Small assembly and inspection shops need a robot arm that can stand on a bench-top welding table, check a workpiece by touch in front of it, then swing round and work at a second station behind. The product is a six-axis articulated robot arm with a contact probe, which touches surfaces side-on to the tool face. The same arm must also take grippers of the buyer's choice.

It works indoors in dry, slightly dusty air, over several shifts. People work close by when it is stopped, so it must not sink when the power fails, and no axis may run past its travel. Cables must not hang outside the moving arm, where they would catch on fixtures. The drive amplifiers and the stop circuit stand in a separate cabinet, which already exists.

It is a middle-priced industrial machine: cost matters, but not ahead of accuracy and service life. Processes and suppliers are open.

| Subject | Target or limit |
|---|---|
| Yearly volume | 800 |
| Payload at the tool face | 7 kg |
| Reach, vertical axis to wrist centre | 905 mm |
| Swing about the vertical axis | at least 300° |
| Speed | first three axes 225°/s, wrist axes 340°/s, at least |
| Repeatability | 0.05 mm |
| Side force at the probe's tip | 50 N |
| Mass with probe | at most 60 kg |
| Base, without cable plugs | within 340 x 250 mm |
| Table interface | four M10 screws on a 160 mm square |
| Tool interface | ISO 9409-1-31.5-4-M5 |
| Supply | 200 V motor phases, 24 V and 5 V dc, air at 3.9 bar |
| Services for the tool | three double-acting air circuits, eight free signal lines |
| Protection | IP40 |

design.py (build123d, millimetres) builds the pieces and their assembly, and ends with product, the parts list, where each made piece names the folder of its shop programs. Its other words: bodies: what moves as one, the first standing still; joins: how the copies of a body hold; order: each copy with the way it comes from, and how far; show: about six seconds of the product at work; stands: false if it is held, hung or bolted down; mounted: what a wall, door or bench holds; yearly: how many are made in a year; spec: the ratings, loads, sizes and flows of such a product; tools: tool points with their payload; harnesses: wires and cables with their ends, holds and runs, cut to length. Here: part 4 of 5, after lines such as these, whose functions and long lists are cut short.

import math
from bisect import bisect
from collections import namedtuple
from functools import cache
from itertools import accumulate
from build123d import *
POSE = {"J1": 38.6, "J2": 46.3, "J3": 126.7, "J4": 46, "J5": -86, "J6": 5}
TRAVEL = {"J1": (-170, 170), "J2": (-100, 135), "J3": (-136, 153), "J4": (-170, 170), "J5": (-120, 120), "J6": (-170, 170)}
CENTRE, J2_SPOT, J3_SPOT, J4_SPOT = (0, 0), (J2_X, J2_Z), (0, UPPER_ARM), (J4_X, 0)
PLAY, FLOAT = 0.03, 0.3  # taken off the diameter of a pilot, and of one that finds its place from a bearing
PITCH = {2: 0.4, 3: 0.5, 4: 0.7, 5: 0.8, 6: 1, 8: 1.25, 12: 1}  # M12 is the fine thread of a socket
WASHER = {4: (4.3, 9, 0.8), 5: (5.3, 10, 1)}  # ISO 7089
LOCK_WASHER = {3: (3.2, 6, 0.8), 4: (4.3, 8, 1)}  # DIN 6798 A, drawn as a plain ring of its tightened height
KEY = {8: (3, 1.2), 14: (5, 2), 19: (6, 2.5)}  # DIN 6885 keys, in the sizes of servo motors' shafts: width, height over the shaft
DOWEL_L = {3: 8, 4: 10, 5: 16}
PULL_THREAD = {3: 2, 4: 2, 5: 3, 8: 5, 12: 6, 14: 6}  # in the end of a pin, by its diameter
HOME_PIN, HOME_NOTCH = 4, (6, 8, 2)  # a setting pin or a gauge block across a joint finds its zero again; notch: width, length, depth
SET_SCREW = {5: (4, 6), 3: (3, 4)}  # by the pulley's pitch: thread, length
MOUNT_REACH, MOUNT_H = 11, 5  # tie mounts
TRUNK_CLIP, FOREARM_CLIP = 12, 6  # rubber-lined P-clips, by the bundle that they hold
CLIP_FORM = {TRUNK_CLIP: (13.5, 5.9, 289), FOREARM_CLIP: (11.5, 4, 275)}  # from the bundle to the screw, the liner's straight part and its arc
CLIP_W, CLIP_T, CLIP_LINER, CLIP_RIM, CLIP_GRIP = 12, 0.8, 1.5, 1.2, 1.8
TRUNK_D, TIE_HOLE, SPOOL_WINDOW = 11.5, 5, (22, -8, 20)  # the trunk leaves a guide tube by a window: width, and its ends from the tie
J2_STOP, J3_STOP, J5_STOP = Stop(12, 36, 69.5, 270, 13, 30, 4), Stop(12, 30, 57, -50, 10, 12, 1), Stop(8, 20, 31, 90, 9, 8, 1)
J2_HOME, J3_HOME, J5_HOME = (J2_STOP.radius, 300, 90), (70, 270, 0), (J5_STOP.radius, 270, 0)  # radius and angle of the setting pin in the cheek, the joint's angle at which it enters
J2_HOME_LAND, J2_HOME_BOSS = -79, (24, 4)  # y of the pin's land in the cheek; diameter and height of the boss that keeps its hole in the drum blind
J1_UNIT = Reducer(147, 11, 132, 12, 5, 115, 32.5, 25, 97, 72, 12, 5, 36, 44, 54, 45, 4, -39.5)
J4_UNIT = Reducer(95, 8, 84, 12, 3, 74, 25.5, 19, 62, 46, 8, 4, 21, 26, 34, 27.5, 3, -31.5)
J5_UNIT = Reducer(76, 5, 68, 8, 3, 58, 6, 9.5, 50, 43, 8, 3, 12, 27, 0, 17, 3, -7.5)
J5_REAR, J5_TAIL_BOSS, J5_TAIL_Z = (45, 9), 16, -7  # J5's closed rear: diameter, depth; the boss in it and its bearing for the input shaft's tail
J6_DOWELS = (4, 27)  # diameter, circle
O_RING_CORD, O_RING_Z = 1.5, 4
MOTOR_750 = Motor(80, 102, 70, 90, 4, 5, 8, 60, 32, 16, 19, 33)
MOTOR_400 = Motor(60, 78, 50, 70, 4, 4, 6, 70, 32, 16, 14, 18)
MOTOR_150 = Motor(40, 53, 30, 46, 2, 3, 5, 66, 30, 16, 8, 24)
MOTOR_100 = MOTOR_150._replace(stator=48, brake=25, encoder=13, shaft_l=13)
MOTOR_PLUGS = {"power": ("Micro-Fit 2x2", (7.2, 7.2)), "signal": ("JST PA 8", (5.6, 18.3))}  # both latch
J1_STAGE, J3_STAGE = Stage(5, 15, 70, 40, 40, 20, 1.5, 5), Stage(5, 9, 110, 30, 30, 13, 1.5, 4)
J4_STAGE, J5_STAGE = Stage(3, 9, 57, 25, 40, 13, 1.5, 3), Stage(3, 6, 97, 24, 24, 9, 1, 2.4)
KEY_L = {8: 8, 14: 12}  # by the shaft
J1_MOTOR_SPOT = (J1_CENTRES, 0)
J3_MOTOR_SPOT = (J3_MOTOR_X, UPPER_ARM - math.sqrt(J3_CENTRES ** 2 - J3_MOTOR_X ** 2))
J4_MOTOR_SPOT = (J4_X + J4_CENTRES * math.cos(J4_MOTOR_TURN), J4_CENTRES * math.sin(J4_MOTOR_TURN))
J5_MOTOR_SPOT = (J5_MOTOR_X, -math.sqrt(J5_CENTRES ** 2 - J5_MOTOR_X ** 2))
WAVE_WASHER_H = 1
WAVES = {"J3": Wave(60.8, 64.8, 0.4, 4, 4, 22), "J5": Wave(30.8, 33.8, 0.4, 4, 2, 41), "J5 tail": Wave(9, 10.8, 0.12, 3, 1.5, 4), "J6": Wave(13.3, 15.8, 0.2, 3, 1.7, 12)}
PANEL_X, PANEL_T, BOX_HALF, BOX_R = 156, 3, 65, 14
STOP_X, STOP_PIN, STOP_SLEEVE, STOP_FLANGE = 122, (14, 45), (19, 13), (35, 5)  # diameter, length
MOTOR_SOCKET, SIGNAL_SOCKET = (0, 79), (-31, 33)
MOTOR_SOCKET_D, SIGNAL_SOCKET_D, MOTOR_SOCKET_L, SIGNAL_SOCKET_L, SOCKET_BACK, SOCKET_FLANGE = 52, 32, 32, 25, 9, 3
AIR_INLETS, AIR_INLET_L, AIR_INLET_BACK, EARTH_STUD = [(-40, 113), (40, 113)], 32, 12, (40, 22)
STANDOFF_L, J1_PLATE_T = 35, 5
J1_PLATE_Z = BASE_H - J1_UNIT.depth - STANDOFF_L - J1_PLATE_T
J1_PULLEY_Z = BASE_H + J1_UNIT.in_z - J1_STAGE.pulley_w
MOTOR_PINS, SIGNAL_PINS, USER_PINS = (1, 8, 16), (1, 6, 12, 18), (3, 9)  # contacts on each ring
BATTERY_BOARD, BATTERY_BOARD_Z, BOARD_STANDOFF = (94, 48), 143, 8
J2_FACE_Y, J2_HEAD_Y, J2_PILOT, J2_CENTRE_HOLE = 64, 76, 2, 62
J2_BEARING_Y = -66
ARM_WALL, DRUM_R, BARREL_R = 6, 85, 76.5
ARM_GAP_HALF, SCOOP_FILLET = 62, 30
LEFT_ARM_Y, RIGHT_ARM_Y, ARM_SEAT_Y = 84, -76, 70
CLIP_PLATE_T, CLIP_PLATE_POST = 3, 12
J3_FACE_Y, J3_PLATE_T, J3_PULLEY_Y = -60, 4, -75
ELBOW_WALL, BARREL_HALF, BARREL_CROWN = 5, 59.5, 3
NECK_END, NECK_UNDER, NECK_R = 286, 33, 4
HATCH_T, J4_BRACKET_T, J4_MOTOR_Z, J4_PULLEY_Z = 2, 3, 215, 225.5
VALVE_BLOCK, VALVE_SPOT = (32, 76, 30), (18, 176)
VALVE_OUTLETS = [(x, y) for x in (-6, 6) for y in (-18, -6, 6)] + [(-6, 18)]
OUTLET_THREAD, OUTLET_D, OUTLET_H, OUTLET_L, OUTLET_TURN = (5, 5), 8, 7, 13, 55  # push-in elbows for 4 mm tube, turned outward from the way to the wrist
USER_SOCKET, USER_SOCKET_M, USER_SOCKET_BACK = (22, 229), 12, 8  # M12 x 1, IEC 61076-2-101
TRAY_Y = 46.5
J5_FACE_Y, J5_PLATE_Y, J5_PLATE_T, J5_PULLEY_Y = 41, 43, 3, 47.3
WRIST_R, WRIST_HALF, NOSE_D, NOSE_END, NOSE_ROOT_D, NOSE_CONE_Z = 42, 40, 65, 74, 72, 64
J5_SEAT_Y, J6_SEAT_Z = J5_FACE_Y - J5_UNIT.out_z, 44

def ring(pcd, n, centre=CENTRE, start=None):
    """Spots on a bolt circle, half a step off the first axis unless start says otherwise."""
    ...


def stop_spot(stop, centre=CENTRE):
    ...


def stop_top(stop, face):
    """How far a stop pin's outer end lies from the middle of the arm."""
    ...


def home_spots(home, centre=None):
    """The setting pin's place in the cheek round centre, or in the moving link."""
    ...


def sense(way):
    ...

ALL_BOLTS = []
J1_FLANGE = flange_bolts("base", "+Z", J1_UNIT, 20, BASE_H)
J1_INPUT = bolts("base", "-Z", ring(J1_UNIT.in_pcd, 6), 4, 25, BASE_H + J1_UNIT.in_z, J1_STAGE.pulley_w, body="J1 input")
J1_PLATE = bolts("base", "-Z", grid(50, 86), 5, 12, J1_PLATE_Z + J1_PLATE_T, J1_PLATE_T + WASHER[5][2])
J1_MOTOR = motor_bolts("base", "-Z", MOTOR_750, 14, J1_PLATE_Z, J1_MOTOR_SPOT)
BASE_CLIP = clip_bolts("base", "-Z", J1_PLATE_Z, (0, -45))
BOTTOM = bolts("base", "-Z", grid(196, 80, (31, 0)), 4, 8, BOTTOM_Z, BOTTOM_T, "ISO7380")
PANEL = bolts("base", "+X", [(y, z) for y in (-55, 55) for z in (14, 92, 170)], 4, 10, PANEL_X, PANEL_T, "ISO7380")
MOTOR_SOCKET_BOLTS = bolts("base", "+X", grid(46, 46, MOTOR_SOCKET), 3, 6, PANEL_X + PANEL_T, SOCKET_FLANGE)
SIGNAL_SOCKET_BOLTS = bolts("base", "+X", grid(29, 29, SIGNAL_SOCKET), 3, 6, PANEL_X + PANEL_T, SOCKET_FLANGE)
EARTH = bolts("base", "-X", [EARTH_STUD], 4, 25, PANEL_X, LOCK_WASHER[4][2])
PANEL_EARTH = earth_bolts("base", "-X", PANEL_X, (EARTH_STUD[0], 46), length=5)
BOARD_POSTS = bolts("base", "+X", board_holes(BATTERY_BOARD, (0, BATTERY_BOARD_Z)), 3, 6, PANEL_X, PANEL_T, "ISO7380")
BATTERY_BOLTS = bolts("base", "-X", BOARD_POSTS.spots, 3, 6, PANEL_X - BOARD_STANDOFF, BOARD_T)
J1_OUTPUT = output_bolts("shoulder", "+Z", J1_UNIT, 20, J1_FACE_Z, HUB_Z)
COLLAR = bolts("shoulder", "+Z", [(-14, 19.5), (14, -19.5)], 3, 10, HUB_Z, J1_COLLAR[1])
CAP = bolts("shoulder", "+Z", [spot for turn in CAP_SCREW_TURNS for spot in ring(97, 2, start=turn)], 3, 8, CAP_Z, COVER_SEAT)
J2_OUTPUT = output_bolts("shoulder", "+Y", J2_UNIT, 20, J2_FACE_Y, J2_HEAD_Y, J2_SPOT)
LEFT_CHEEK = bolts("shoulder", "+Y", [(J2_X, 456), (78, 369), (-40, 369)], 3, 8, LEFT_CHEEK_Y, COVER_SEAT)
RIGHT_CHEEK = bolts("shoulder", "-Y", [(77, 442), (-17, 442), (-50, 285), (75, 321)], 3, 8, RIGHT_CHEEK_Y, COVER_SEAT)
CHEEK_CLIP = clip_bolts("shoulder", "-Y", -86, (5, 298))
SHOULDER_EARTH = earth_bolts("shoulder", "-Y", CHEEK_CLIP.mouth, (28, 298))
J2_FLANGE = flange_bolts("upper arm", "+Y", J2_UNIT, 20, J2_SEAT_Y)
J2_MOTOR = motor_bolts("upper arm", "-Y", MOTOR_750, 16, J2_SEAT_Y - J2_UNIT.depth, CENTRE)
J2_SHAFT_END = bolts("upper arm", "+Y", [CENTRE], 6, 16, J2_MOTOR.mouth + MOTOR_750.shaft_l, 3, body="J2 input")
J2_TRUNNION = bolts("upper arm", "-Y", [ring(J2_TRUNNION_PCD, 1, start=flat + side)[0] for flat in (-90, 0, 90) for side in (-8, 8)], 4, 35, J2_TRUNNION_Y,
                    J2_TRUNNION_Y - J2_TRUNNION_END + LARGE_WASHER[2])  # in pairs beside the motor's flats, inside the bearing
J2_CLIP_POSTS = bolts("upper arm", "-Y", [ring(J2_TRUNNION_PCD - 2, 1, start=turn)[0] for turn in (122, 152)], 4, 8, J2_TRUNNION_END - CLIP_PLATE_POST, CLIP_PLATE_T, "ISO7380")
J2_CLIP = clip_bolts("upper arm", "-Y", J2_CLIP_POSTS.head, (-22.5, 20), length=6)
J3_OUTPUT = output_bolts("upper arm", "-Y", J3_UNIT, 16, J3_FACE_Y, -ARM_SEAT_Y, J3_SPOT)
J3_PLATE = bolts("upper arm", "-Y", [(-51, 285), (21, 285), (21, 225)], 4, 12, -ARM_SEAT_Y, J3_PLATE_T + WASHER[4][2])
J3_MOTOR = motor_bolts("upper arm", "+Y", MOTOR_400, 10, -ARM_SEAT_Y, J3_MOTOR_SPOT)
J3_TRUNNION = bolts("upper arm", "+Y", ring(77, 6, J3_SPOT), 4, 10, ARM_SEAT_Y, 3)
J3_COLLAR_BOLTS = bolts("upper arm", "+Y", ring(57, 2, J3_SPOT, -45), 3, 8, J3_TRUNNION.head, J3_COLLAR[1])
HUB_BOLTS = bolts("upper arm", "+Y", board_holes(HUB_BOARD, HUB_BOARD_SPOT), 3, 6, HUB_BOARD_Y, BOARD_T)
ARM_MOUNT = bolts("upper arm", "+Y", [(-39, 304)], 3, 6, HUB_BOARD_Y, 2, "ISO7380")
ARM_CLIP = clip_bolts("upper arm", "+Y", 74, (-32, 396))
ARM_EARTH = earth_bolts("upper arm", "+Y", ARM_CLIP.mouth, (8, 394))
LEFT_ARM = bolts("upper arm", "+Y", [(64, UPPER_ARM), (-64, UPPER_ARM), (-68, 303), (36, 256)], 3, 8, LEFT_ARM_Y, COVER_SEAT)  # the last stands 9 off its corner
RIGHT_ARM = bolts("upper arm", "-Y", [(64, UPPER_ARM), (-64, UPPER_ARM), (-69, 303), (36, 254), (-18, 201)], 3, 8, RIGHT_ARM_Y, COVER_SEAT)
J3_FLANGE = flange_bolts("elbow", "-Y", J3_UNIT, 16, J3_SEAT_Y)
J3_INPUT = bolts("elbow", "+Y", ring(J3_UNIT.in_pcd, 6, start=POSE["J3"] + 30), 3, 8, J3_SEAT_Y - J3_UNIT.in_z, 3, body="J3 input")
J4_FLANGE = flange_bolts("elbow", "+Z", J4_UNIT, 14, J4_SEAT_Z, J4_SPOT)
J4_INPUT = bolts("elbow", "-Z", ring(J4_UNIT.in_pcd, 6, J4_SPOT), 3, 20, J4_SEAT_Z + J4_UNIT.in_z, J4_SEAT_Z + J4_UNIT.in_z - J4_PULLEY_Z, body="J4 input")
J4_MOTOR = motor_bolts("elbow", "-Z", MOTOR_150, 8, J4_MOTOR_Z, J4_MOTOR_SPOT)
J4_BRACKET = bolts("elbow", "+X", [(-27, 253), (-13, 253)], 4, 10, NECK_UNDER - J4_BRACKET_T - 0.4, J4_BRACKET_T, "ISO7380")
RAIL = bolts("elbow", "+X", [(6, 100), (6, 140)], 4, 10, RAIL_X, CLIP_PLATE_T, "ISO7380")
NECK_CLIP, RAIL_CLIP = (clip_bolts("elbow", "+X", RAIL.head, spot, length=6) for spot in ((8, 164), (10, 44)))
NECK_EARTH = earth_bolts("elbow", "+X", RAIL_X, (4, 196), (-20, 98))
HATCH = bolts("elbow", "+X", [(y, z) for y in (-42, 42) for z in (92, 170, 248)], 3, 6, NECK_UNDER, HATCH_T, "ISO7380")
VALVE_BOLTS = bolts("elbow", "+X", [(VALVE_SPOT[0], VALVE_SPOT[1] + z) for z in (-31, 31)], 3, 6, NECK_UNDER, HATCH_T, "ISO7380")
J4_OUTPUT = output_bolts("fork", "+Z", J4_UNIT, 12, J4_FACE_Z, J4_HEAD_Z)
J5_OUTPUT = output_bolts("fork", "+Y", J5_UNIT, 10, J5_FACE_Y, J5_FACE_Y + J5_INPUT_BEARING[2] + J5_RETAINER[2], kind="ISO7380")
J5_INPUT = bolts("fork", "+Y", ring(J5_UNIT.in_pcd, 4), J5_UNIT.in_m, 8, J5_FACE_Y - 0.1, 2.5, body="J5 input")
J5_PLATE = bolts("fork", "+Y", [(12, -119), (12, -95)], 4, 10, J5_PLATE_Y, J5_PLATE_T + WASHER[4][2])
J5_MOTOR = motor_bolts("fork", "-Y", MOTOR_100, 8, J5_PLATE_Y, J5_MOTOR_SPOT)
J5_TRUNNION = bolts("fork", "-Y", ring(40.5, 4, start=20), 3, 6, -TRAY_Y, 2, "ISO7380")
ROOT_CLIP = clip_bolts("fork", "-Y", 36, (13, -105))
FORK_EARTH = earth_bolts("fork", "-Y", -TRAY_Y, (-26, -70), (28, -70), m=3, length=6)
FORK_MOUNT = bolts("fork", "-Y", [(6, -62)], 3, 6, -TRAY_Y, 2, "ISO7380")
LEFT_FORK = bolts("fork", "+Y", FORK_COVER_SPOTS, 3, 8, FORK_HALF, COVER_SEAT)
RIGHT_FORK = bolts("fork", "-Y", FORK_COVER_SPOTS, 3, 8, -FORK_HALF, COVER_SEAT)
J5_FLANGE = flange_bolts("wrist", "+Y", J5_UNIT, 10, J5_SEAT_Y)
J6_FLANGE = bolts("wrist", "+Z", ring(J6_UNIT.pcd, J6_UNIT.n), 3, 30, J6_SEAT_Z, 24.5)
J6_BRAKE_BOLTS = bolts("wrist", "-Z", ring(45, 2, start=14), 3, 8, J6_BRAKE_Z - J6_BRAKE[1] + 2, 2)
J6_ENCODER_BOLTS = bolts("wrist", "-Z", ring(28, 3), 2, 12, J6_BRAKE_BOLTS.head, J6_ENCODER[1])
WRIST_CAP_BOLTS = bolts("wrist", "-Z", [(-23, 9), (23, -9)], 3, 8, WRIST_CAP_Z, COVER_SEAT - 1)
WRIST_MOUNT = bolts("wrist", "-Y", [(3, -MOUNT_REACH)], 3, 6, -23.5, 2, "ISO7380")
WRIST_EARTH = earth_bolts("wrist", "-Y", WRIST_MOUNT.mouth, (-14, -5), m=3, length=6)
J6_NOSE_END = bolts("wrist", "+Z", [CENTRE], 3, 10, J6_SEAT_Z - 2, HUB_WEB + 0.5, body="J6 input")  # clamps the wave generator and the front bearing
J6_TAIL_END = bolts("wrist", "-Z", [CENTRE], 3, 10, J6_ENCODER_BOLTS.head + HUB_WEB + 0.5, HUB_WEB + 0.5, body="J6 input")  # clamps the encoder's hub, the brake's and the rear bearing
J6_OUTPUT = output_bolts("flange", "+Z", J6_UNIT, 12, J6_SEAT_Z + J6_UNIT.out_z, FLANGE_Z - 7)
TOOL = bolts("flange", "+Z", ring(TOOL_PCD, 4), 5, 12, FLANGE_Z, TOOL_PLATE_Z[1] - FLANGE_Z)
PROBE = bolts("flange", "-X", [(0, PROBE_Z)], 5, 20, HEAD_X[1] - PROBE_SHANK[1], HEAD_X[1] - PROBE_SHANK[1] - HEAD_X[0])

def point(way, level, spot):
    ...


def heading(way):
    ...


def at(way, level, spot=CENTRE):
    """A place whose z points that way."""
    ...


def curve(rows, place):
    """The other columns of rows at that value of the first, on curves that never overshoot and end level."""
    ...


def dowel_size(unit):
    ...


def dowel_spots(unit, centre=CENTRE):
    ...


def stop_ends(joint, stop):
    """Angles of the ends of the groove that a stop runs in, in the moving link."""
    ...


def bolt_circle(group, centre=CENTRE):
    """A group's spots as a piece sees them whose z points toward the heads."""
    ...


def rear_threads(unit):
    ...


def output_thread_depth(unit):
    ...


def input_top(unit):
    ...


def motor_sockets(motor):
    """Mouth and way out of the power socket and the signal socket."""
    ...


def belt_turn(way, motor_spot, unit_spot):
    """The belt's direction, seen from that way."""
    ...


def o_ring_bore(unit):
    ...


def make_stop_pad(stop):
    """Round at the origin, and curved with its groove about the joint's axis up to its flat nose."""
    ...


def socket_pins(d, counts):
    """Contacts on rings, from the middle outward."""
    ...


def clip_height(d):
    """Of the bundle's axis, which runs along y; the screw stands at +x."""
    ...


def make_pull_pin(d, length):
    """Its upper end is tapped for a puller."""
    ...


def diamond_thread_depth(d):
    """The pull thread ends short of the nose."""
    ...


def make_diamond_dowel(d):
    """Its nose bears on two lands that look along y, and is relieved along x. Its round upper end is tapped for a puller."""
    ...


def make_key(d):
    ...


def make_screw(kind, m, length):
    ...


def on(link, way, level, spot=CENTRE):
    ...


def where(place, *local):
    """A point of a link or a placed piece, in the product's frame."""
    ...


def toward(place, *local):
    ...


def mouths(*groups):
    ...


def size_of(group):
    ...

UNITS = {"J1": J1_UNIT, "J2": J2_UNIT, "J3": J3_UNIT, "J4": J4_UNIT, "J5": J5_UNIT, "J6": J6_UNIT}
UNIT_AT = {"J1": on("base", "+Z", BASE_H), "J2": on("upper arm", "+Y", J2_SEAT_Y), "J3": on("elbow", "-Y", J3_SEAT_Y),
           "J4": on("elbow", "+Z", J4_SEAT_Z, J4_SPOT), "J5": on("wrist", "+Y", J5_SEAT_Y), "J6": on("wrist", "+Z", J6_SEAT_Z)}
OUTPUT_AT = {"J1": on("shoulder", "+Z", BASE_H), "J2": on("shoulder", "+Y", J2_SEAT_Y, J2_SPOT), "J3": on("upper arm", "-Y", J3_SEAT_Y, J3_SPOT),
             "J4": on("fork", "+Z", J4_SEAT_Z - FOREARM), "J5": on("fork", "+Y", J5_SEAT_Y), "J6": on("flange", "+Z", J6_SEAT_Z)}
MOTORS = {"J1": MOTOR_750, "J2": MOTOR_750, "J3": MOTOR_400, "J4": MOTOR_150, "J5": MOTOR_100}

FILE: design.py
MOTOR_AT = {"J1": on("base", "+Z", J1_PLATE_Z, J1_MOTOR_SPOT), "J2": on("upper arm", "+Y", J2_MOTOR.mouth) * Rot(0, 0, 90), "J3": on("upper arm", "-Y", -ARM_SEAT_Y, J3_MOTOR_SPOT),
            "J4": on("elbow", "+Z", J4_MOTOR_Z, J4_MOTOR_SPOT), "J5": on("fork", "+Y", J5_PLATE_Y, J5_MOTOR_SPOT)}
STAGES = {"J1": J1_STAGE, "J3": J3_STAGE, "J4": J4_STAGE, "J5": J5_STAGE}
PULLEY_AT = {"J1": on("base", "+Z", J1_PULLEY_Z, J1_MOTOR_SPOT), "J3": on("upper arm", "-Y", J3_PULLEY_Y, J3_MOTOR_SPOT),
             "J4": on("elbow", "+Z", J4_PULLEY_Z, J4_MOTOR_SPOT), "J5": on("fork", "+Y", J5_PULLEY_Y, J5_MOTOR_SPOT)}
DRIVEN_AT = {"J1": on("base", "+Z", J1_PULLEY_Z), "J3": on("upper arm", "-Y", J3_PULLEY_Y, J3_SPOT), "J4": on("elbow", "+Z", J4_PULLEY_Z, J4_SPOT), "J5": on("fork", "+Y", J5_PULLEY_Y)}
BELT_TURN = {"J1": belt_turn("+Z", J1_MOTOR_SPOT, CENTRE), "J3": belt_turn("-Y", J3_MOTOR_SPOT, J3_SPOT),
             "J4": belt_turn("+Z", J4_MOTOR_SPOT, J4_SPOT), "J5": belt_turn("+Y", J5_MOTOR_SPOT, CENTRE)}
BEARING_AT = {"J2": on("upper arm", "-Y", J2_BEARING_Y), "J3": on("elbow", "-Y", BARREL_HALF - WAVE_WASHER_H),
              "J5": on("wrist", "+Y", WAVE_WASHER_H - WRIST_HALF), "J5 input": on("fork", "+Y", J5_FACE_Y), "J5 tail": on("wrist", "+Y", J5_SEAT_Y + J5_TAIL_Z)}
CLIP_AT = {d: [place * Rot(0, 0, turn) * Pos(-CLIP_FORM[d][0], 0, 0) for place, turn in zip(places, turns)]
           for d, places, turns in ((TRUNK_CLIP, mouths(BASE_CLIP, CHEEK_CLIP, J2_CLIP, ARM_CLIP, NECK_CLIP), (-90, 25, 120, 0, 180)),
                                    (FOREARM_CLIP, mouths(RAIL_CLIP, ROOT_CLIP), (0, 127)))}
*MOUNT_AT, POST_AT = [place * Rot(0, 0, turn) for place, turn in zip(mouths(ARM_MOUNT, FORK_MOUNT, WRIST_MOUNT), (0, 0, -90))]
HOME_MOUTHS = [("shoulder", "-Y", J2_HOME_LAND, *home_spots(J2_HOME, J2_SPOT)), ("upper arm", "-Y", -ARM_GAP_HALF - ARM_WALL, *home_spots(J3_HOME, J3_SPOT)),
               ("fork", "-Y", -TRAY_Y, *home_spots(J5_HOME, CENTRE))]
PANEL_FACE = PANEL_X + PANEL_T
VALVE_AT = on("elbow", "+X", NECK_UNDER, VALVE_SPOT)


def dowels(*joints):
    """The pilot centres a link on its reducer's output. The dowels only clock and drive it, so both are relieved along the radius."""
    return [OUTPUT_AT[j] * Pos(x, y, UNITS[j].out_z - d - 1) * Rot(0, 0, math.degrees(math.atan2(y, x))) * make_diamond_dowel(d)
            for j in joints for d in [dowel_size(UNITS[j])] for x, y in dowel_spots(UNITS[j])]


def set_screws(*seats):
    return [place * at("+Y", MOTORS[j].shaft / 2 + SET_SCREW[STAGES[j].pitch][1], (0, STAGES[j].pulley_w / 2)) * make_screw("ISO4026", *SET_SCREW[STAGES[j].pitch]) for j, place in seats]


def shaft_key(joint):
    d = MOTORS[joint].shaft
    return DRIVEN_AT[joint] * at("+X", d / 2 + KEY[d][1], (0, STAGES[joint].pulley_w - KEY_L[d] / 2)) * Rot(0, 0, 90) * make_key(d)


def stop_pin(stop, link, way, face, centre=CENTRE):
    return on(link, way, sense(way) * (stop_top(stop, face) - stop.length), stop_spot(stop, centre)) * make_pull_pin(stop.d, stop.length)


def stop_pads(joint, stop, link, way, face):
    middle = on(link, "-Y", sense(way) * (face - stop.depth / 2 - 0.25))
    return [middle * Rot(0, 0, turn) * Pos(stop.radius, 0, 0) * Rot(flip, 0, 0) * make_stop_pad(stop) for turn, flip in zip(stop_ends(joint, stop), (0, 180))]


# ---- Parts list
def copies(name, last, first=1):
    return [f"{name}-{k}" for k in range(first, last + 1)]


def listed(*names):
    """Names of copies; a piece's bare name is its first copy."""
    flat = [name for entry in names for name in ([entry] if isinstance(entry, str) else entry)]
    return [name if name[0] == "@" or name.rpartition("-")[2].isdigit() else name + "-1" for name in flat]


def screw_name(group):
    return f"{'Button screw' if group.kind == 'ISO7380' else 'Screw'} M{group.m}x{group.length}"


def screws_of(group):
    before = sum(len(other.spots) for other in ALL_BOLTS[:ALL_BOLTS.index(group)] if size_of(other) == size_of(group))
    return copies(screw_name(group), before + len(group.spots), before + 1)


def made(material, finish, *names):
    return {name: {"folder": name.lower().replace(" ", "_"), "material": material, "finish": finish} for name in names}


def bought(name, material, finish, grams, tapped_holes=(), **more):
    return {"bought": name, "material": material, "finish": finish, "grams": grams, **({"threads": tapped_holes} if tapped_holes else {}), **more}


def thread_list(m, start, end, spots=(CENTRE,), way="+Z", male=False):
    return [{"male": male, "d": m, "pitch": PITCH[m], "from": list(point(way, start, spot)), "to": list(point(way, end, spot))} for spot in spots]


def reducer_pieces(joint, kind, housing_grams, output_grams, input_grams):
    unit, name = UNITS[joint], f"strain wave reducer, {kind}"
    rear = rear_threads(unit)
    inputs = (input_top(unit), input_top(unit) - J5_INPUT.length) if unit == J5_UNIT else (unit.in_z, -unit.depth - 0.4)
    return {f"{joint} reducer housing": bought(name, "alloy steel", "grey steel", housing_grams, rear and thread_list(rear.m, -unit.depth, 10 - unit.depth, rear.spots)),
            f"{joint} reducer output": bought(name, "bearing steel", "bright steel", output_grams,
                                              thread_list(unit.out_m, unit.out_z, unit.out_z - output_thread_depth(unit), ring(unit.out_pcd, unit.out_n))),
            f"{joint} wave generator": bought(name, "alloy steel", "bright steel", input_grams, unit.in_m and thread_list(unit.in_m, *inputs, ring(unit.in_pcd, 6) if unit.in_d else J5_INPUT.spots)),
            f"{joint} O ring": {"bought": f"ORING {o_ring_bore(unit)}x{O_RING_CORD}"}}


def motor_pieces(watts, motor, grams):
    name = f"short-body AC servo motor 200 V {watts} W, {motor.frame} square, with 24 V holding brake and absolute encoder"
    front = motor == MOTOR_750 and thread_list(J2_SHAFT_END.m, motor.shaft_l, motor.shaft_l - J2_SHAFT_END.length)
    return {f"{watts} W stator": bought(name, "steel", "black paint", round(0.55 * grams)), f"{watts} W rotor": bought(name, "steel", "bright steel", round(0.2 * grams), front),
            f"{watts} W brake": bought(name, "steel", "black paint", round(0.21 * grams)), f"{watts} W encoder": bought(name, "PBT", "red plastic", round(0.04 * grams))}


def pulley_piece(stage, teeth, bore, grams, keyed=True, flanged=True):
    screw = keyed and thread_list(SET_SCREW[stage.pitch][0], teeth * stage.pitch / (2 * math.pi) - 1, bore / 2, [(0, stage.pulley_w / 2)], "+Y")
    return bought(f"toothed pulley HTD {stage.pitch}M, {teeth} teeth, for {stage.width} mm belt, bore {bore}, {'two' if flanged else 'no'} flanges", "aluminium", "aluminium", grams, screw)


def pull_pin_piece(d, length, kind="hardened dowel pin", steel="bearing steel"):
    m = PULL_THREAD[d]
    return bought(f"{kind} {d} m6 x {length} with M{m} pull thread", steel, "ground steel", round(0.0062 * (d * d * length - 2 * m ** 3), 1), thread_list(m, length, length - 2 * m))


def diamond_dowel_piece(d):
    m, length = PULL_THREAD[d], DOWEL_L[d]
    return bought(f"hardened diamond dowel pin {d} m6 x {length}, nose {d - PLAY:g}, with M{m} pull thread", "bearing steel", "ground steel", round(0.0078 * make_diamond_dowel(d).volume, 1),
                  thread_list(m, length, length - diamond_thread_depth(d)))


def clip_pieces(name, d, grams):
    kind = f"P-clip {d} mm, band {CLIP_W} wide, rubber-lined steel, M5"
    return {f"{name} band": bought(kind, "zinc steel", "zinc steel", round(0.82 * grams, 1)), f"{name} liner": bought(kind, "rubber", "black rubber", round(0.18 * grams, 1), flexible=True)}


def bearing_pieces(joint, name, grams):
    return {f"{joint} bearing {ring} ring": bought(name, "bearing steel", "ground steel", round(share * grams, 1)) for ring, share in (("outer", 0.6), ("inner", 0.4))}


WHITE = "#eeedf6"
PIECES = {
    **made("aluminium A356", WHITE + " paint", "Base", "Shoulder", "Upper arm", "Elbow housing", "Fork"),
    **made("aluminium A356", "black paint", "Wrist body"),
    **made("ABS", WHITE + " plastic", "Left cheek cover", "Right cheek cover", "Shoulder cap", "Left arm cover", "Right arm cover", "Fork cover"),
    **made("ABS", "black plastic", "Wrist cap"),
    **made("aluminium 6061-T6", "black paint", "Nose ring"),
    **made("aluminium 6061-T6", "#a4a4a4 anodised", "Probe stem", "Probe tip"),
    **made("stainless steel 303", "stainless steel", "Tool flange"),
    **made("resin", "#ececec plastic", "Tool bracket"),
    **made("resin", "#858585 plastic", "Head cap"),
    **made("steel DC01", "zinc steel", "Connector panel", "Bottom plate"),
    **made("mild steel S235", "zinc steel", "J1 motor plate", "J3 motor plate"),
    **made("steel DC01", "zinc steel", "J4 motor bracket", "J5 motor plate", "J2 clip plate", "Cable rail", "J5 bearing retainer"),
    **made("aluminium 5052-H32", WHITE + " paint", "Neck hatch"),
    **made("steel C45", "blackened steel", "J2 trunnion", "J3 trunnion", "J5 trunnion", "Quill shaft", "J5 input shaft", "J6 shaft", "J3 pilot ring", "J5 pilot ring"),
    **made("steel C45", WHITE + " paint", "J1 stop socket"),
    **made("aluminium 6061-T6", "aluminium", "J6 bearing shield"),
    **made("acetal (POM)", "white plastic", "J1 guide tube", "J3 guide tube", "J4 guide tube"),
    **made("FR4", "green", "Battery board", "Hub board"),
    **made("PA6", "black plastic", "J2 stop pad", "J3 stop pad"),
    **reducer_pieces("J1", "size 32 with hollow shaft and dowelled output, 100 to 1, 137 N m", 3060, 900, 400),
    **reducer_pieces("J2", "high-torque size 32 with motor flange and dowelled output, 120 to 1, 178 N m", 2500, 900, 300),
    **reducer_pieces("J3", "high-torque size 25 with hollow shaft and recessed, dowelled output, 100 to 1, 87 N m", 1428, 420, 200),
    **reducer_pieces("J4", "size 20 with hollow shaft and dowelled output, 50 to 1, 25 N m", 938, 276, 120),
    **reducer_pieces("J5", "flat size 17 with tapped input hub, rear bearing seat and recessed, dowelled output, 80 to 1, 16.2 N m", 330, 95, 35),
    **reducer_pieces("J6", "size 14 with bored input and dowelled output, 50 to 1, 6.9 N m", 270, 140, 15),
    **motor_pieces(750, MOTOR_750, 2900), **motor_pieces(400, MOTOR_400, 1600), **motor_pieces(150, MOTOR_150, 750), **motor_pieces(100, MOTOR_100, 600),
    "J6 stator": bought("frameless AC servo motor 38 x 24, 200 V 80 W", "laminated silicon steel", "steel", 115),
    "J6 rotor": bought("frameless AC servo motor 38 x 24, 200 V 80 W", "steel ring with neodymium magnets", "nickel", 23),
    "J6 brake": bought("thin holding brake, spring-applied, 0.32 N m, 24 V 4 W", "steel", "zinc steel", 62, thread_list(J6_ENCODER_BOLTS.m, 0, 6, J6_ENCODER_BOLTS.spots)),
    "J6 brake disc": bought("thin holding brake, spring-applied, 0.32 N m, 24 V 4 W", "steel", "blackened steel", 8),
    "J6 encoder": bought("absolute encoder kit 33 mm, 17 bit, multi-turn, 5 V, with 120 ohm bus terminator", "PBT", "red plastic", 12),
    "J6 encoder disc": bought("absolute encoder kit 33 mm, 17 bit, multi-turn, 5 V, with 120 ohm bus terminator", "aluminium", "aluminium", 2),
    "J1 motor pulley": pulley_piece(J1_STAGE, J1_STAGE.n1, MOTOR_750.shaft, 145), "J1 input pulley": pulley_piece(J1_STAGE, J1_STAGE.n2, J1_UNIT.bore, 100, False, False),
    "J3 pulley": pulley_piece(J3_STAGE, J3_STAGE.n1, MOTOR_400.shaft, 53), "J5 pulley": pulley_piece(J5_STAGE, J5_STAGE.n1, MOTOR_100.shaft, 8),
    "J3 input pulley": pulley_piece(J3_STAGE, J3_STAGE.n2, MOTOR_400.shaft, 49, flanged=False), "J5 input pulley": pulley_piece(J5_STAGE, J5_STAGE.n2, MOTOR_100.shaft, 7, flanged=False),
    "J4 motor pulley": pulley_piece(J4_STAGE, J4_STAGE.n1, MOTOR_150.shaft, 12), "J4 input pulley": pulley_piece(J4_STAGE, J4_STAGE.n2, J4_UNIT.bore, 27, False, False),
    **{f"{joint} belt": bought(f"toothed belt HTD {stage.teeth * stage.pitch}-{stage.pitch}M-{stage.width}", "rubber", "black rubber",
                               round(stage.teeth * stage.pitch ** 2 * stage.width / 1450, 1), flexible=True) for joint, stage in STAGES.items()},
    **bearing_pieces("J2", "ball bearing 6820 2RS, 100 x 125 x 13", 310), **bearing_pieces("J3", "ball bearing 6812 2RS, 60 x 78 x 10", 103),
    **bearing_pieces("J5", "ball bearing 6806 2RS, 30 x 42 x 7", 25), **bearing_pieces("J6", "ball bearing 688 2RS, 8 x 16 x 5", 4),
    **bearing_pieces("J5 input", "ball bearing 6705 2RS, 25 x 32 x 4", 7), **bearing_pieces("J5 tail", "ball bearing 685 2RS, 5 x 11 x 5", 2),
    **{f"{name} wave washer": bought(f"wave spring washer {w.bore} x {w.outside} x {w.t}, {w.waves} waves, free height {w.free}, {w.newtons} N at {WAVE_WASHER_H}", "spring steel", "bright steel",
                                     round(0.0062 * (w.outside ** 2 - w.bore ** 2) * w.t, 2), flexible=True) for name, w in WAVES.items()},
    "J1 lip seal": bought("rotary lip seal 147 x 165 x 8, NBR", "rubber NBR", "black rubber", 55),  # moulded to order; the seals are drawn as they sit, without their oversize
    "J6 lip seal": bought("rotary lip seal 40 x 47 x 4, NBR", "rubber NBR", "black rubber", 4),
    "J6 shaft seal": bought("rotary lip seal 10 x 17 x 3, FKM, without garter spring", "rubber FKM", "black rubber", 0.9),
    "Blanking plug": bought("snap-in hole plug for a 56 mm hole, walls of 4 to 6 mm", "PA6", "white plastic", 6),  # one of its stepped barbs is drawn
    "Pin hole plug": bought(f"push-in blanking plug for a {HOME_PIN} mm hole", "LDPE", "black plastic", 0.1),
    "Stop sleeve": bought("urethane bumper bush 14 x 19 x 13 with conical foot, 95 Shore A", "rubber", WHITE + " plastic", 5),
    "J5 stop pad": bought("urethane bumper pad 9 x 8.5 x 12, 95 Shore A", "rubber", "black rubber", 1.1),
    "J1 stop pin": pull_pin_piece(*STOP_PIN, "unhardened parallel pin", "steel C45"), "J3 stop pin": pull_pin_piece(*J3_STOP[:2]), "J5 stop pin": pull_pin_piece(*J5_STOP[:2]),
    "J4 stop key": bought("parallel key DIN 6885 A 6 x 6 x 22", "steel C45", "bright steel", 5.9),
    "J4 stop pin": bought("hardened dowel pin 6 m6 x 14", "bearing steel", "ground steel", 3.1),
    "J6 stop pin": bought("hardened dowel pin 3 m6 x 12", "bearing steel", "ground steel", 0.7),
    "Power socket": bought("circular flange receptacle, 25 solder contacts, 250 V 10 A", "aluminium", "aluminium", 120),
    "Signal socket": bought("circular flange receptacle, 37 solder contacts, 60 V 3 A", "aluminium", "aluminium", 36),
    "User socket": bought("angled M12 panel receptacle, 12 solder contacts, 30 V 1.5 A", "brass", "nickel", 32, thread_list(USER_SOCKET_M, 0, -HATCH_T - USER_SOCKET_BACK, male=True)),
    "Air inlet": bought("bulkhead air fitting M8 for 4 mm tube", "brass", "nickel", 18, thread_list(8, 0, -PANEL_T - AIR_INLET_BACK, male=True)),
    "Valve manifold": bought("manifold with three 5/2 double solenoid valves, 24 V 0.35 W", "aluminium", "aluminium", 170,
                             thread_list(VALVE_BOLTS.m, 0, -6, bolt_circle(VALVE_BOLTS, VALVE_SPOT)) + thread_list(OUTLET_THREAD[0], 0, -8, VALVE_OUTLETS)),
    "Outlet elbow": bought("push-in swivel elbow air fitting M5 for 4 mm tube", "brass", "nickel", 5, thread_list(OUTLET_THREAD[0], 0, -OUTLET_THREAD[1], male=True)),
    "Tie mount": bought("screw-on cable tie mount, M3", "PA6", "white plastic", 0.4), "Tie post": bought("screw-on right-angle cable tie mount, M3", "PA6", "white plastic", 0.5),
    **clip_pieces("Trunk clip", TRUNK_CLIP, 7.2), **clip_pieces("Forearm clip", FOREARM_CLIP, 4.8),
    "Standoff M4": bought(f"steel spacer M4 x {CLIP_PLATE_POST}, male and female", "steel", "zinc steel", 4, thread_list(4, 0, 8) + thread_list(4, CLIP_PLATE_POST, CLIP_PLATE_POST + 8, male=True)),
    "Standoff M5": bought(f"steel spacer M5 x {STANDOFF_L}, male and female", "steel", "zinc steel", 14, thread_list(5, 0, 10) + thread_list(5, STANDOFF_L, STANDOFF_L + 8, male=True)),
    "Standoff M3": bought(f"brass spacer M3 x {BOARD_STANDOFF}, tapped through", "brass", "nickel", 1.5, thread_list(3, 0, BOARD_STANDOFF)),
    "Quill key": bought("parallel key DIN 6885 A 5 x 5 x 12", "steel C45", "bright steel", 2), "J5 key": bought("parallel key DIN 6885 A 3 x 3 x 8", "steel C45", "bright steel", 0.5),
    "Set screw M4": {"bought": "ISO4026 M4x6"}, "Set screw M3": {"bought": "ISO4026 M3x4"}, "Thin nut M8": {"bought": "ISO4035 M8"}, "Nut M4": {"bought": "ISO4032 M4"},
    "Thin nut M12": {"bought": "ISO4035 M12x1"}, "Dowel 5x10": {"bought": "ISO2338 5x10"}, "Flange dowel": diamond_dowel_piece(J6_DOWELS[0]),
    **{f"Dowel {d}x{length}": diamond_dowel_piece(d) for d, length in DOWEL_L.items()},
    **{f"Washer M{m}": {"bought": f"ISO7089 M{m}"} for m in WASHER},
    "Large washer M4": bought("large washer ISO 7093 M4, 12 x 1", "steel", "zinc steel", 0.8),
    **{f"Lock washer M{m}": bought(f"serrated lock washer DIN 6798 A {sizes[0]}, for an earth terminal", "spring steel", "zinc steel", 0.05 * m) for m, sizes in LOCK_WASHER.items()},
    **{screw_name(group): {"bought": size_of(group), "finish": "zinc steel"} for group in ALL_BOLTS},
}

# ---- Bodies and joints
MOTOR_COPY = {"J1": (750, 1), "J2": (750, 2), "J3": (400, 1), "J4": (150, 1), "J5": (100, 1)}
RATIO = {"J1": -100, "J2": 120, "J3": 101, "J4": -50, "J5": 81, "J6": -50}  # turns of the wave generator against the link that carries its motor
DRIVES = {"J1": (137, 333, 285), "J2": (178, 459, 252), "J3": (87, 204, 303), "J4": (25, 56, 379), "J5": (16.2, 37, 379), "J6": (6.9, 18, 606)}  # N m rated and peak, degrees a second
AXES = {"J1": ("base", "shoulder", "+Z"), "J2": ("shoulder", "upper arm", "+Y"), "J3": ("upper arm", "elbow", "+Y"),
        "J4": ("elbow", "fork", "+Z"), "J5": ("fork", "wrist", "+Y"), "J6": ("wrist", "flange", "+Z")}


def motor(joint, *parts):
    watts, copy = MOTOR_COPY[joint]
    return [f"{watts} W {part}-{copy}" for part in parts or ("stator", "brake", "encoder")]


def clips(name, *numbers):
    return [f"{name} clip {part}-{k}" for k in numbers for part in ("band", "liner")]


BODIES = {
    "base": ["Base"],
    "shoulder": ["Shoulder", "Left cheek cover", "Right cheek cover", "Shoulder cap", "J1 reducer output", "J2 reducer output", "J1 guide tube", "J1 lip seal", "J2 bearing outer ring",
                 clips("Trunk", 2), "Lock washer M4-3", copies("Dowel 5x16", 4), "Pin hole plug-1"],
    "upper arm": ["Upper arm", "Left arm cover", "Right arm cover", "J2 reducer housing", "J2 O ring", "J3 reducer output", motor("J2"), motor("J3"), "J3 motor plate", "J3 belt", "J2 trunnion",
                  "J3 trunnion", "J2 bearing inner ring", "J3 bearing inner ring", "J3 wave washer", "J3 stop pin", "Hub board", copies("J2 stop pad", 2), "Tie mount-1", copies("Dowel 4x10", 2),
                  copies("Washer M4", 3), copies("Large washer M4", 6), copies("Standoff M4", 2), "J2 clip plate", clips("Trunk", 3, 4), "Lock washer M4-4", "J3 pilot ring", "J3 guide tube",
                  "Pin hole plug-2"],
    "elbow": ["Elbow housing", "Neck hatch", "J3 reducer housing", "J3 O ring", "J4 reducer housing", "J4 O ring", motor("J4"), "J4 motor bracket", "J4 belt", "J3 bearing outer ring",
              "Valve manifold", copies("Outlet elbow", len(VALVE_OUTLETS)), copies("J3 stop pad", 2),
              "Cable rail", clips("Trunk", 5), clips("Forearm", 1), copies("Lock washer M4", 6, 5), "User socket", "Thin nut M12", "J4 stop key"],
    "fork": ["Fork", copies("Fork cover", 2), "J4 reducer output", "J5 reducer output", "J4 guide tube", motor("J5"), "J5 motor plate", "J5 belt", "J5 trunnion", "J5 bearing inner ring",
             "J5 wave washer", "Blanking plug", "Tie mount-2", copies("Dowel 4x10", 4, 3), copies("Dowel 3x8", 2), copies("Washer M4", 5, 4), "J5 stop pin", "J5 input bearing outer ring",
             "J5 pilot ring", "J5 bearing retainer", clips("Forearm", 2), copies("Lock washer M3", 2), "Pin hole plug-3", "J4 stop pin"],

    "wrist": ["Wrist body", "Wrist cap", "Nose ring", "J5 reducer housing", "J5 O ring", "J6 reducer housing", "J6 O ring", "J6 stator", "J6 brake", "J6 encoder", "J5 bearing outer ring",
              copies("J6 bearing outer ring", 2), "J6 bearing shield", "J6 wave washer", "J6 lip seal", "Tie post", "Lock washer M3-3", copies("J5 stop pad", 2),
              "J6 shaft seal", "J5 tail bearing outer ring", "J5 tail wave washer", "J6 stop pin-1"],
    "flange": ["Tool flange", "J6 reducer output", "Tool bracket", "Head cap", "Probe stem", "Probe tip", "Dowel 5x10", copies("Flange dowel", 2), "J6 stop pin-2"],
    "J1 input": ["J1 wave generator", "J1 input pulley"],
    "J1 rotor": [motor("J1", "rotor"), "J1 motor pulley", "Set screw M4-1"],
    "J2 input": ["J2 wave generator", motor("J2", "rotor")],
    "J3 input": ["J3 wave generator", "Quill shaft", "Quill key", "J3 input pulley", "Set screw M4-3"],
    "J3 rotor": [motor("J3", "rotor"), "J3 pulley-1", "Set screw M4-2"],
    "J4 input": ["J4 wave generator", "J4 input pulley"],
    "J4 rotor": [motor("J4", "rotor"), "J4 motor pulley", "Set screw M3-1"],
    "J5 input": ["J5 wave generator", "J5 input shaft", "J5 input bearing inner ring", "J5 tail bearing inner ring", "J5 key", "J5 input pulley", "Set screw M3-3"],
    "J5 rotor": [motor("J5", "rotor"), "J5 pulley-1", "Set screw M3-2"],
    "J6 input": ["J6 wave generator", "J6 shaft", "J6 rotor", "J6 brake disc", "J6 encoder disc", copies("J6 bearing inner ring", 2)],
}
JOINS = [("J1 lip seal", "Shoulder", "press"), ("J6 lip seal", "Nose ring", "press"), ("Probe tip", "Probe stem", "glue"), ("Head cap", "Tool bracket", "snap"),
         ("J2 bearing inner ring", "J2 trunnion", "press"), ("J3 bearing outer ring", "Elbow housing", "press"), ("J5 bearing outer ring", "Wrist body", "press"),
         ("J6 bearing inner ring", "J6 shaft", "press"), ("J6 bearing outer ring", "Wrist body", "glue"), ("Quill key", "Quill shaft", "press"),
         ("J6 stator", "Wrist body", "glue"), ("J6 rotor", "J6 shaft", "glue"), ("J6 shaft seal", "J6 bearing shield", "press"), ("Blanking plug", "Fork", "snap"),
         ("J6 bearing inner ring-2", "J6 shaft", "press"), ("J6 bearing shield", "Wrist body", "press"), ("J5 input bearing inner ring", "J5 input shaft", "press"), ("J5 key", "J5 input shaft", "press"),
         ("J1 stop socket", "Base", "glue"), ("J1 stop pin", "J1 stop socket", "glue"), ("Stop sleeve", "J1 stop pin", "glue"),
         ("J5 tail bearing inner ring", "J5 input shaft", "press"), ("J3 stop pin", "Upper arm", "press"), ("J5 stop pin", "Fork", "press"),
         ("J4 stop key", "Elbow housing", "press"), ("J4 stop pin", "Fork", "press"), ("J6 stop pin-1", "Nose ring", "press"), ("J6 stop pin-2", "Tool flange", "press"),
         *[(plug, link, "press") for plug, link in zip(copies("Pin hole plug", 3), ("Shoulder", "Upper arm", "Fork"))],
         *[(dowel, "Tool flange", "press") for dowel in copies("Flange dowel", 2)],
         *[(dowel, link, "press") for dowel, link in zip(copies("Dowel 5x16", 4) + copies("Dowel 4x10", 4) + copies("Dowel 3x8", 2), ["Shoulder"] * 4 + ["Upper arm"] * 2 + ["Fork"] * 4)],
         *[(pad, link, "glue") for joint, link in (("J2", "Upper arm"), ("J3", "Elbow housing"), ("J5", "Wrist body")) for pad in copies(f"{joint} stop pad", 2)]]


def hinge(name, parent, child, place, way, **more):
    return {"name": name, "type": "hinge", "on": parent, "moves": child, "at": where(place, 0, 0, 0), "axis": toward(place, *heading(way)), **more}


def mechanism():
    """Each axis with its wave generator, and the motor's rotor where a belt lies between them."""
    joints, couples, drives = [], [], []
    for joint, (parent, child, way) in AXES.items():
        carrier, wave, rotor = child if joint == "J2" else parent, f"{joint} input", f"{joint} rotor"
        joints += [hinge(joint, parent, child, child, way, range=[round(end - POSE[joint], 1) for end in TRAVEL[joint]]), hinge(wave, carrier, wave, child, way)]
        gear = "housing" if joint in ("J3", "J5") else "output"
        couples.append({"follows": wave, "drive": joint, "ratio": RATIO[joint], "between": listed(f"{joint} wave generator", f"{joint} reducer {gear}"), "unit": True})
        if joint in STAGES:
            joints.append({**hinge(rotor, carrier, rotor, child, way), "at": where(MOTOR_AT[joint], 0, 0, 0)})
            pulleys = listed(f"{joint} pulley" if gear == "housing" else f"{joint} motor pulley", f"{joint} input pulley")
            couples.append({"follows": rotor, "drive": wave, "between": pulleys, "belt": f"{joint} belt-1"})
        by = motor(joint, "stator", "rotor") if joint in MOTORS else listed("J6 stator", "J6 rotor")
        drives.append({"joint": joint, "by": by, **dict(zip(("rated", "peak", "speed"), DRIVES[joint])), "brake": True})
    return {"joints": joints, "couples": couples, "drives": drives}


# ---- Order of assembly
def first(*names):
    return {"put": listed(*names)}


def put(link, way, travel, *names):
    return {"put": listed(*names), "from": toward(link, *heading(way)), "travel": travel}


def led_in(link, moves, *names):
    return {"put": listed(*names), "path": [toward(link, *move) for move in moves]}


def fasten(*groups, travel=260):
    return [put(group.link, group.way, travel, screws_of(group)) for group in groups]


def aside(name, *steps):
    return {"group": name, "steps": list(steps)}


def reducer(joint):
    return [first([f"{joint} {part}" for part in ("reducer housing", "reducer output", "wave generator")]), put(UNIT_AT[joint], "-Z", 50, f"{joint} O ring")]


def bearing(joint, copy=1):
    return [f"{joint} bearing outer ring-{copy}", f"{joint} bearing inner ring-{copy}"]


def screwed_on(group, *names, travel=100):
    return [put(group.link, group.way, travel, *names), *fasten(group)]


def pulley_on(place, pulley, set_screw):
    return [aside(pulley + " with screw", first(pulley), put(place, "+Y", 40, set_screw)), put(place, "+Z", 80, f"@{pulley} with screw")]


def drive_unit(joint, plate, group, pulley, set_screw, *more):
    return aside(f"{joint} drive", first(plate), put(MOTOR_AT[joint], "-Z", 60, motor(joint), motor(joint, "rotor")), *fasten(group), *pulley_on(PULLEY_AT[joint], pulley, set_screw), *more)


def belt_on(joint):
    return {"put": [f"{joint} belt-1"], "in_place": "wound"}  # hung on the motor's pulley, slid onto the plain one, then tensioned in the slots


ORDER = [
    first("Base"), put("base", "+Z", 50, "J1 stop socket"), put("base", "+Z", 50, "J1 stop pin"), put("base", "+Z", 40, "Stop sleeve"),
    aside("J1 reducer", *reducer("J1"), put("base", "-Z", 40, "J1 input pulley"), *fasten(J1_INPUT), put("base", "-Z", 60, copies("Standoff M5", 4))),
    put("base", "+Z", 120, "@J1 reducer"), *fasten(J1_FLANGE),
    drive_unit("J1", "J1 motor plate", J1_MOTOR, "J1 motor pulley", "Set screw M4-1"),
    led_in("base", [(0, 0, -50), (0, 1, 0), (0, 0, -150)], "@J1 drive"), belt_on("J1"), put("base", "-Z", 200, copies("Washer M5", 4)), *fasten(J1_PLATE),
    aside("shoulder", first("Shoulder"), put("shoulder", "-Z", 30, "J1 lip seal")),
    put("shoulder", "+Z", 60, "@shoulder"), put("shoulder", "+Z", 300, copies("Dowel 5x16", 2)), *fasten(J1_OUTPUT),
    *screwed_on(COLLAR, "J1 guide tube", travel=400), *screwed_on(SHOULDER_EARTH, "Lock washer M4-3"), *screwed_on(CAP, "Shoulder cap", travel=300),
    aside("upper arm", first("Upper arm"), aside("J2 reducer", *reducer("J2")), put("upper arm", "+Y", 100, "@J2 reducer"), *fasten(J2_FLANGE), put("upper arm", "-Y", 30, copies("J2 stop pad", 2))),
    led_in("shoulder", [(0, -J2_PILOT - 0.3, 0), (0, 0, 220)], "@upper arm"), put("shoulder", "+Y", 80, copies("Dowel 5x16", 4, 3)), *fasten(J2_OUTPUT),
    put("upper arm", "-Y", 220, motor("J2"), motor("J2", "rotor")), *fasten(J2_MOTOR, J2_SHAFT_END),
    aside("J2 axle", first("J2 trunnion"), put("upper arm", "-Y", 40, bearing("J2")), put("upper arm", "-Y", 30, copies("Standoff M4", 2))),
    put("upper arm", "-Y", 90, "@J2 axle"), *screwed_on(J2_TRUNNION, copies("Large washer M4", 6)), *screwed_on(J2_CLIP_POSTS, "J2 clip plate"),
    aside("elbow", first("Elbow housing"), aside("J3 reducer", *reducer("J3")), put("elbow", "-Y", 90, "@J3 reducer"), *fasten(J3_FLANGE),
          put("elbow", "+Y", 40, bearing("J3")), put("elbow", "+Y", 30, copies("J3 stop pad", 2)), *screwed_on(NECK_EARTH, copies("Lock washer M4", 6, 5), travel=160),
          aside("J4 reducer", *reducer("J4"), put("elbow", "-Z", 30, "J4 input pulley"), *fasten(J4_INPUT)), put("elbow", "+Z", 90, "@J4 reducer"), *fasten(J4_FLANGE), put("elbow", "+Z", 30, "J4 stop key"),
          drive_unit("J4", "J4 motor bracket", J4_MOTOR, "J4 motor pulley", "Set screw M3-1"),
          led_in("elbow", [(0, 0, -18), (0, 14, 0), (90, 0, 0)], "@J4 drive"), belt_on("J4"), *fasten(J4_BRACKET)),
    put("upper arm", "+Z", 420, "@elbow"), put("upper arm", "-Y", 50, "J3 pilot ring"),
    aside("J3 axle", first("J3 trunnion"), put("upper arm", "-Y", 30, "J3 wave washer")), put("upper arm", "+Y", 60, "@J3 axle"),
    put("upper arm", "-Y", 60, copies("Dowel 4x10", 2)), *fasten(J3_OUTPUT, J3_TRUNNION), put("upper arm", "+Y", 60, "J3 stop pin"),
    put("upper arm", "+Y", 220, "Quill shaft"), *fasten(J3_INPUT), *screwed_on(J3_COLLAR_BOLTS, "J3 guide tube", travel=130),
    put("upper arm", "-Y", 40, "Quill key"), *pulley_on(DRIVEN_AT["J3"], "J3 input pulley", "Set screw M4-3"),
    drive_unit("J3", "J3 motor plate", J3_MOTOR, "J3 pulley-1", "Set screw M4-2"),
    put("upper arm", "-Y", 180, "@J3 drive"), belt_on("J3"), put("upper arm", "-Y", 50, copies("Washer M4", 3)), *fasten(J3_PLATE),
    put("upper arm", "+Y", 60, "Hub board", "Tie mount-1", "Lock washer M4-4"), *fasten(HUB_BOLTS, ARM_MOUNT, ARM_EARTH),
    put("fork", "+Z", 100, "J4 guide tube"), aside("fork", first("Fork"), put("fork", "-Z", 30, "J4 stop pin")), put("fork", "+Z", 40, "@fork"), put("fork", "+Z", 220, copies("Dowel 4x10", 4, 3)), *fasten(J4_OUTPUT),
    aside("wrist", first("Wrist body"), put("wrist", "+Z", 60, "J6 stator"),
          aside("J6 rotor", first("J6 shaft"), put("wrist", "+Z", 50, "J6 rotor"), put("wrist", "-Z", 40, bearing("J6")), put("wrist", "+Z", 40, bearing("J6", 2))), put("wrist", "+Z", 90, "@J6 rotor"),
          aside("shield", first("J6 bearing shield"), put("wrist", "+Z", 20, "J6 shaft seal"), put("wrist", "-Z", 20, "J6 wave washer")), put("wrist", "+Z", 40, "@shield"),
          aside("J6 reducer", *reducer("J6")), *screwed_on(J6_NOSE_END, "@J6 reducer"),
          aside("flange", first("Tool flange"), put("flange", "-Z", 20, copies("Flange dowel", 2)), put("flange", "-X", 20, "J6 stop pin-2")), *screwed_on(J6_OUTPUT, "@flange"),
          aside("nose", first("Nose ring"), put("wrist", "+Z", 20, "J6 lip seal"), put("wrist", "+X", 20, "J6 stop pin-1")), put("wrist", "+Z", 50, "@nose"), *fasten(J6_FLANGE),
          *screwed_on(J6_BRAKE_BOLTS, "J6 brake", "J6 brake disc"), *screwed_on(J6_ENCODER_BOLTS, "J6 encoder", "J6 encoder disc"),
          put("wrist", "-Y", 40, "Tie post", "Lock washer M3-3"), *fasten(J6_TAIL_END, WRIST_MOUNT, WRIST_EARTH),
          aside("J5 reducer", *reducer("J5")), put("wrist", "+Y", 40, "@J5 reducer"), *fasten(J5_FLANGE),
          put("wrist", "-Y", 30, bearing("J5")), put("wrist", "-Y", 20, copies("J5 stop pad", 2))),
    put("fork", "+Z", 120, "@wrist"), put("fork", "+Y", 30, "J5 pilot ring"),
    aside("J5 axle", first("J5 trunnion"), put("fork", "+Y", 30, "J5 wave washer")), put("fork", "-Y", 40, "@J5 axle"), put("fork", "+Y", 30, copies("Dowel 3x8", 2)),
    aside("J5 input", first("J5 input shaft"), put("fork", "-Y", 30, bearing("J5 input")), put("fork", "-Y", 20, bearing("J5 tail")), put("fork", "+X", 20, "J5 key")),
    put("fork", "+Y", 40, "J5 tail wave washer"), *screwed_on(J5_INPUT, "@J5 input"),
    *screwed_on(J5_OUTPUT, "J5 bearing retainer"), put("fork", "-Y", 40, "Tie mount-2", "J5 stop pin", copies("Lock washer M3", 2)), *fasten(J5_TRUNNION, FORK_MOUNT, FORK_EARTH),
    *pulley_on(DRIVEN_AT["J5"], "J5 input pulley", "Set screw M3-3"),
    drive_unit("J5", "J5 motor plate", J5_MOTOR, "J5 pulley-1", "Set screw M3-2"),
    put("fork", "+Y", 120, "@J5 drive"), belt_on("J5"), put("fork", "+Y", 30, copies("Washer M4", 5, 4)), *fasten(J5_PLATE),
    *[put(link, "-Y", 50, f"Pin hole plug-{k}") for k, (link, *_) in enumerate(HOME_MOUTHS, 1)],
    aside("rail", first("Cable rail"), *screwed_on(RAIL_CLIP, clips("Forearm", 1))), led_in("elbow", [(6, 4, 0), (0, 0, 48), (110, 0, 0)], "@rail"), *fasten(RAIL, travel=120),
    led_in("base", [(0, 0, -30), (0, 20, 0), (0, 0, -120)], clips("Trunk", 1)), *fasten(BASE_CLIP),
    *[step for k, group in enumerate((CHEEK_CLIP, J2_CLIP, ARM_CLIP), 2) for step in screwed_on(group, clips("Trunk", k))],
    put("elbow", "+X", 110, clips("Trunk", 5)), *fasten(NECK_CLIP, travel=120), *screwed_on(ROOT_CLIP, clips("Forearm", 2)),
    aside("panel", first("Connector panel"), put("base", "+X", 50, "Power socket", "Signal socket", copies("Air inlet", 2)), put("base", "-X", 30, copies("Thin nut M8", 2)),
          put("base", "-X", 30, copies("Standoff M3", 4), copies("Lock washer M4", 2)), *fasten(MOTOR_SOCKET_BOLTS, SIGNAL_SOCKET_BOLTS, BOARD_POSTS, EARTH, PANEL_EARTH),
          put("base", "+X", 50, "Nut M4"), put("base", "-X", 30, "Battery board"), *fasten(BATTERY_BOLTS)),
    led_in("fork", [(0, 0, 10), (90, 0, 0)], "Blanking plug"), put("base", "+X", 60, "@panel"), *fasten(PANEL),
    aside("hatch", first("Neck hatch"), put("elbow", "+X", 30, "User socket"), put("elbow", "-X", 30, "Valve manifold", "Thin nut M12"), *fasten(VALVE_BOLTS),
          put("elbow", "+X", 30, copies("Outlet elbow", len(VALVE_OUTLETS)))),
    put("elbow", "+X", 50, "@hatch"), *fasten(HATCH, travel=50),
    *[step for lid, group in (("Bottom plate", BOTTOM), ("Left cheek cover", LEFT_CHEEK), ("Right cheek cover", RIGHT_CHEEK), ("Left arm cover", LEFT_ARM), ("Right arm cover", RIGHT_ARM),
                              ("Fork cover-1", LEFT_FORK), ("Fork cover-2", RIGHT_FORK), ("Wrist cap", WRIST_CAP_BOLTS)) for step in (put(group.link, group.way, 50, lid), *fasten(group))],
    put("flange", "+Z", 20, "Dowel 5x10"), put("flange", "+Z", 30, "Tool bracket"), *fasten(TOOL), put("flange", "+Z", 20, "Head cap"),
    aside("probe", first("Probe stem"), put("flange", "+X", 30, "Probe tip")), put("flange", "+X", 50, "@probe"), *fasten(PROBE),
]


# ---- Wiring
# All rails come from the controller's cabinet, which fuses them, and whose two-channel stop circuit cuts the amplifiers and lets the brakes fall:
#   motors    six 200 V three-phase amplifiers with overload trips, currents as in MOTOR_WIRE and three times as much for a second; power socket, four wires to each motor
#   brakes    24 V, 1.8 A, each coil switched on its low side; signal socket, battery board (J1), hub board (J2 to J6)
#   encoders  5 V, 0.5 A, by the same way, with 3.6 V backup from the battery board's cells
#   feedback  one screened, twisted RS-485 pair, looped through J4 and J5 and terminated in J6's encoder; the screen is earthed in the cabinet
#   valves    24 V, 0.1 A, six low-side outputs; signal socket, seven wires to the manifold
#   user      ten free lines, 30 V 0.5 A at most, from the signal socket to the socket on the neck
#   earth     power socket to the panel's stud, then a bonding wire from screw to screw through all six castings; each motor has its own earth core too
MOTOR_WIRE = {"J1": (20, 4.4), "J2": (20, 4.4), "J3": (22, 2.5), "J4": (24, 1.2), "J5": (24, 0.9), "J6": (24, 0.7)}  # AWG, amps
MOTOR_GROUPS = {"big motors": ("J2", "J3"), "small motors": ("J4", "J5", "J6")}  # by their plug behind the panel
PHASES = {"U": "red", "V": "white", "W": "black", "PE": "green-yellow"}
SUPPLY = {"+5V": ("red", 0.08), "GND": ("black", 0.08), "BAT": ("orange", 0.001), "+24V": ("brown", 0.3)}  # colour, amps an axis
FEED_WIRE, FEED_CONTACT = 22, {"mm2": 0.34}  # AWG of the supplies that the axes share; their JST PH plugs have SPH-001T contacts, for AWG26 to 22
DATA = {"DATA_A": "blue", "DATA_B": "white", "SCREEN": "grey"}
BUS = [*DATA, *SUPPLY]
PANEL_NETS = BUS + [f"BRAKE{k}" for k in range(1, 7)]
ARM_NETS = [net for net in PANEL_NETS if net != "BRAKE1"]
VALVE_NETS, USER_NETS = ["VALVE_24V"] + [f"VALVE{k}" for k in range(1, 7)], [f"USER{k}" for k in range(1, 11)]
BATTERY_HEADERS = {"J1": (23.5, -19), "J2": (-24.5, -19), "J3": (-1, -19)}  # from the socket, to the hub board, to the first motor
HUB_HEADERS = {"J1": (8, -28), "J2": (8, -17), "J3": (8, -6), "J4": (8, 6), "J5": (8, 17), "J6": (8, 28)}  # the inlet, then one for each axis
PLUG_PAIRS = {  # where harnesses part: kind, link, place, the way toward the tool, the row
    "big motors": ("Micro-Fit 2x4", "base", (80, -48.5, 72), "-X", "+Z"), "small motors": ("Micro-Fit 2x6", "base", (80, -47, 51), "-X", "+Z"),
    "lines": ("DF11 2x9", "base", (80, -46, 27), "-X", "+Z"),
    "wrist motors": ("Micro-Fit 2x4", "elbow", (-52, -17, 140), "-Z", "+Y"), "wrist signals": ("DF11 2x7", "elbow", (-44, -33, 140), "-Z", "+X"),
    "J6 power": ("Micro-Fit 2x2", "fork", (37, -10, -121), "-Y", "+X"), "J6 brake": ("PicoBlade 2", "fork", (38, -10, -108), "-Y", "+X"),
    "J6 encoder": ("PicoBlade 6", "fork", (34, -14, -94), "-Y", "+X")}


def axis_nets(joint):
    return BUS + [f"BRAKE{joint[1]}"]


def hub_nets(joint):
    """J5 and J6 get their data pair from the motor before them."""
    return axis_nets(joint)[len(DATA) if joint in ("J5", "J6") else 0:]


def end(copy, by, place, spot, out, row=(0, 1, 0), **more):
    return {"on": listed(copy)[0], "by": by, "at": where(place, *spot), "out": toward(place, *out), "row": toward(place, *row), **more}


def motor_ends(*joints):
    return {f"{joint} {use}": end(motor(joint, "encoder"), kind, MOTOR_AT[joint], *socket, fitted_in_place=joint == "J5")
            for joint in joints for (use, (kind, _)), socket in zip(MOTOR_PLUGS.items(), motor_sockets(MOTORS[joint]))}


def solder_cups(socket, first_pin, last_pin):
    """Some contacts on the back of a socket, which count from the bottom."""
    link, back, d, counts, (y, z) = {"Power socket": ("base", PANEL_X - SOCKET_BACK, MOTOR_SOCKET_D, MOTOR_PINS, MOTOR_SOCKET),
                                     "Signal socket": ("base", PANEL_X - SOCKET_BACK, SIGNAL_SOCKET_D, SIGNAL_PINS, SIGNAL_SOCKET),
                                     "User socket": ("elbow", NECK_UNDER - USER_SOCKET_BACK, USER_SOCKET_M, USER_PINS, USER_SOCKET)}[socket]
    cups = [Vector(back, y + u, z + v) for u, v in sorted(socket_pins(d, counts), key=lambda pin: pin[1])][first_pin - 1:last_pin]
    return end(socket, "solder", link, sum(cups, Vector()) / len(cups), (-1, 0, 0), pins={str(k): where(link, *cup) for k, cup in enumerate(cups, first_pin)})


def earth_ring(group, out, k=0, **more):
    return end(screws_of(group)[k], f"ring M{group.m}", group.link, point(group.way, group.head, group.spots[k]), out, heading(group.way), **more)


def plug_halves(side, other, *names):
    """side: 1 for the halves whose wires go on toward the tool, else -1."""
    return {name: {"body": link, "by": kind, "at": where(link, *spot), "out": toward(link, *heading(way) * side), "row": toward(link, *heading(row)), "mates": f"{other or name}.{name}",
                   "fitted_in_place": link == "fork"} for name in names for kind, link, spot, way, row in [PLUG_PAIRS[name]]}


def clip_hold(name, d, k):
    place = CLIP_AT[d][k - 1]
    return {"by": f"{name} clip liner-{k}", "at": where(place, 0, 0, clip_height(d)), "along": toward(place, 0, 1, 0)}


def mount_tie(k, bundle, slope=0, lane=0, lift=0):
    place = MOUNT_AT[k - 1]
    return {"tie": f"Tie mount-{k}", "at": where(place, lane - MOUNT_REACH, 0, MOUNT_H + bundle / 2 + lift), "along": toward(place, 0, 1, slope)}


def spool_tie(joint, tube, place):
    return {"tie": f"{joint} guide tube-1", "at": where(place, 0, -(tube[1] + TRUNK_D) / 2, 0), "along": toward(place, 1, 0, 0)}


def via(link, *spots):
    return [where(link, *spot) for spot in spots]


def coil(link, way, *rows):
    """Slack turns, which open and close as a joint moves. Rows are (angle, level, radius, u and v of the centre)."""
    start, end = rows[0][0], rows[-1][0]
    return via(link, *[point(way, level, ring(2 * radius, 1, centre, turn)[0]) for turn in [*range(start, end, 45 if end > start else -45), end]
                       for level, radius, *centre in [curve(sorted(rows), turn)]])


def twisted(*run):
    return {"via": list(run), "cover": "twisted"}


def tied(*run):
    return {"via": list(run), "cover": "ties"}


def braided(*run):
    """In a loose glass-fibre braid, against chafing and the motors' heat."""
    return {"via": list(run), "cover": "braid"}


def phase_wires(joint, source, shift=0, target=None, target_shift=0):
    size, amps = MOTOR_WIRE[joint]
    return [[net if net == "PE" else f"{joint}_{net}", f"{source}.{k + shift}", f"{target or joint + ' power'}.{k + target_shift}", f"AWG{size} PTFE flex 600 V {colour}", 0 if net == "PE" else amps]
            for k, (net, colour) in enumerate(PHASES.items(), 1)]
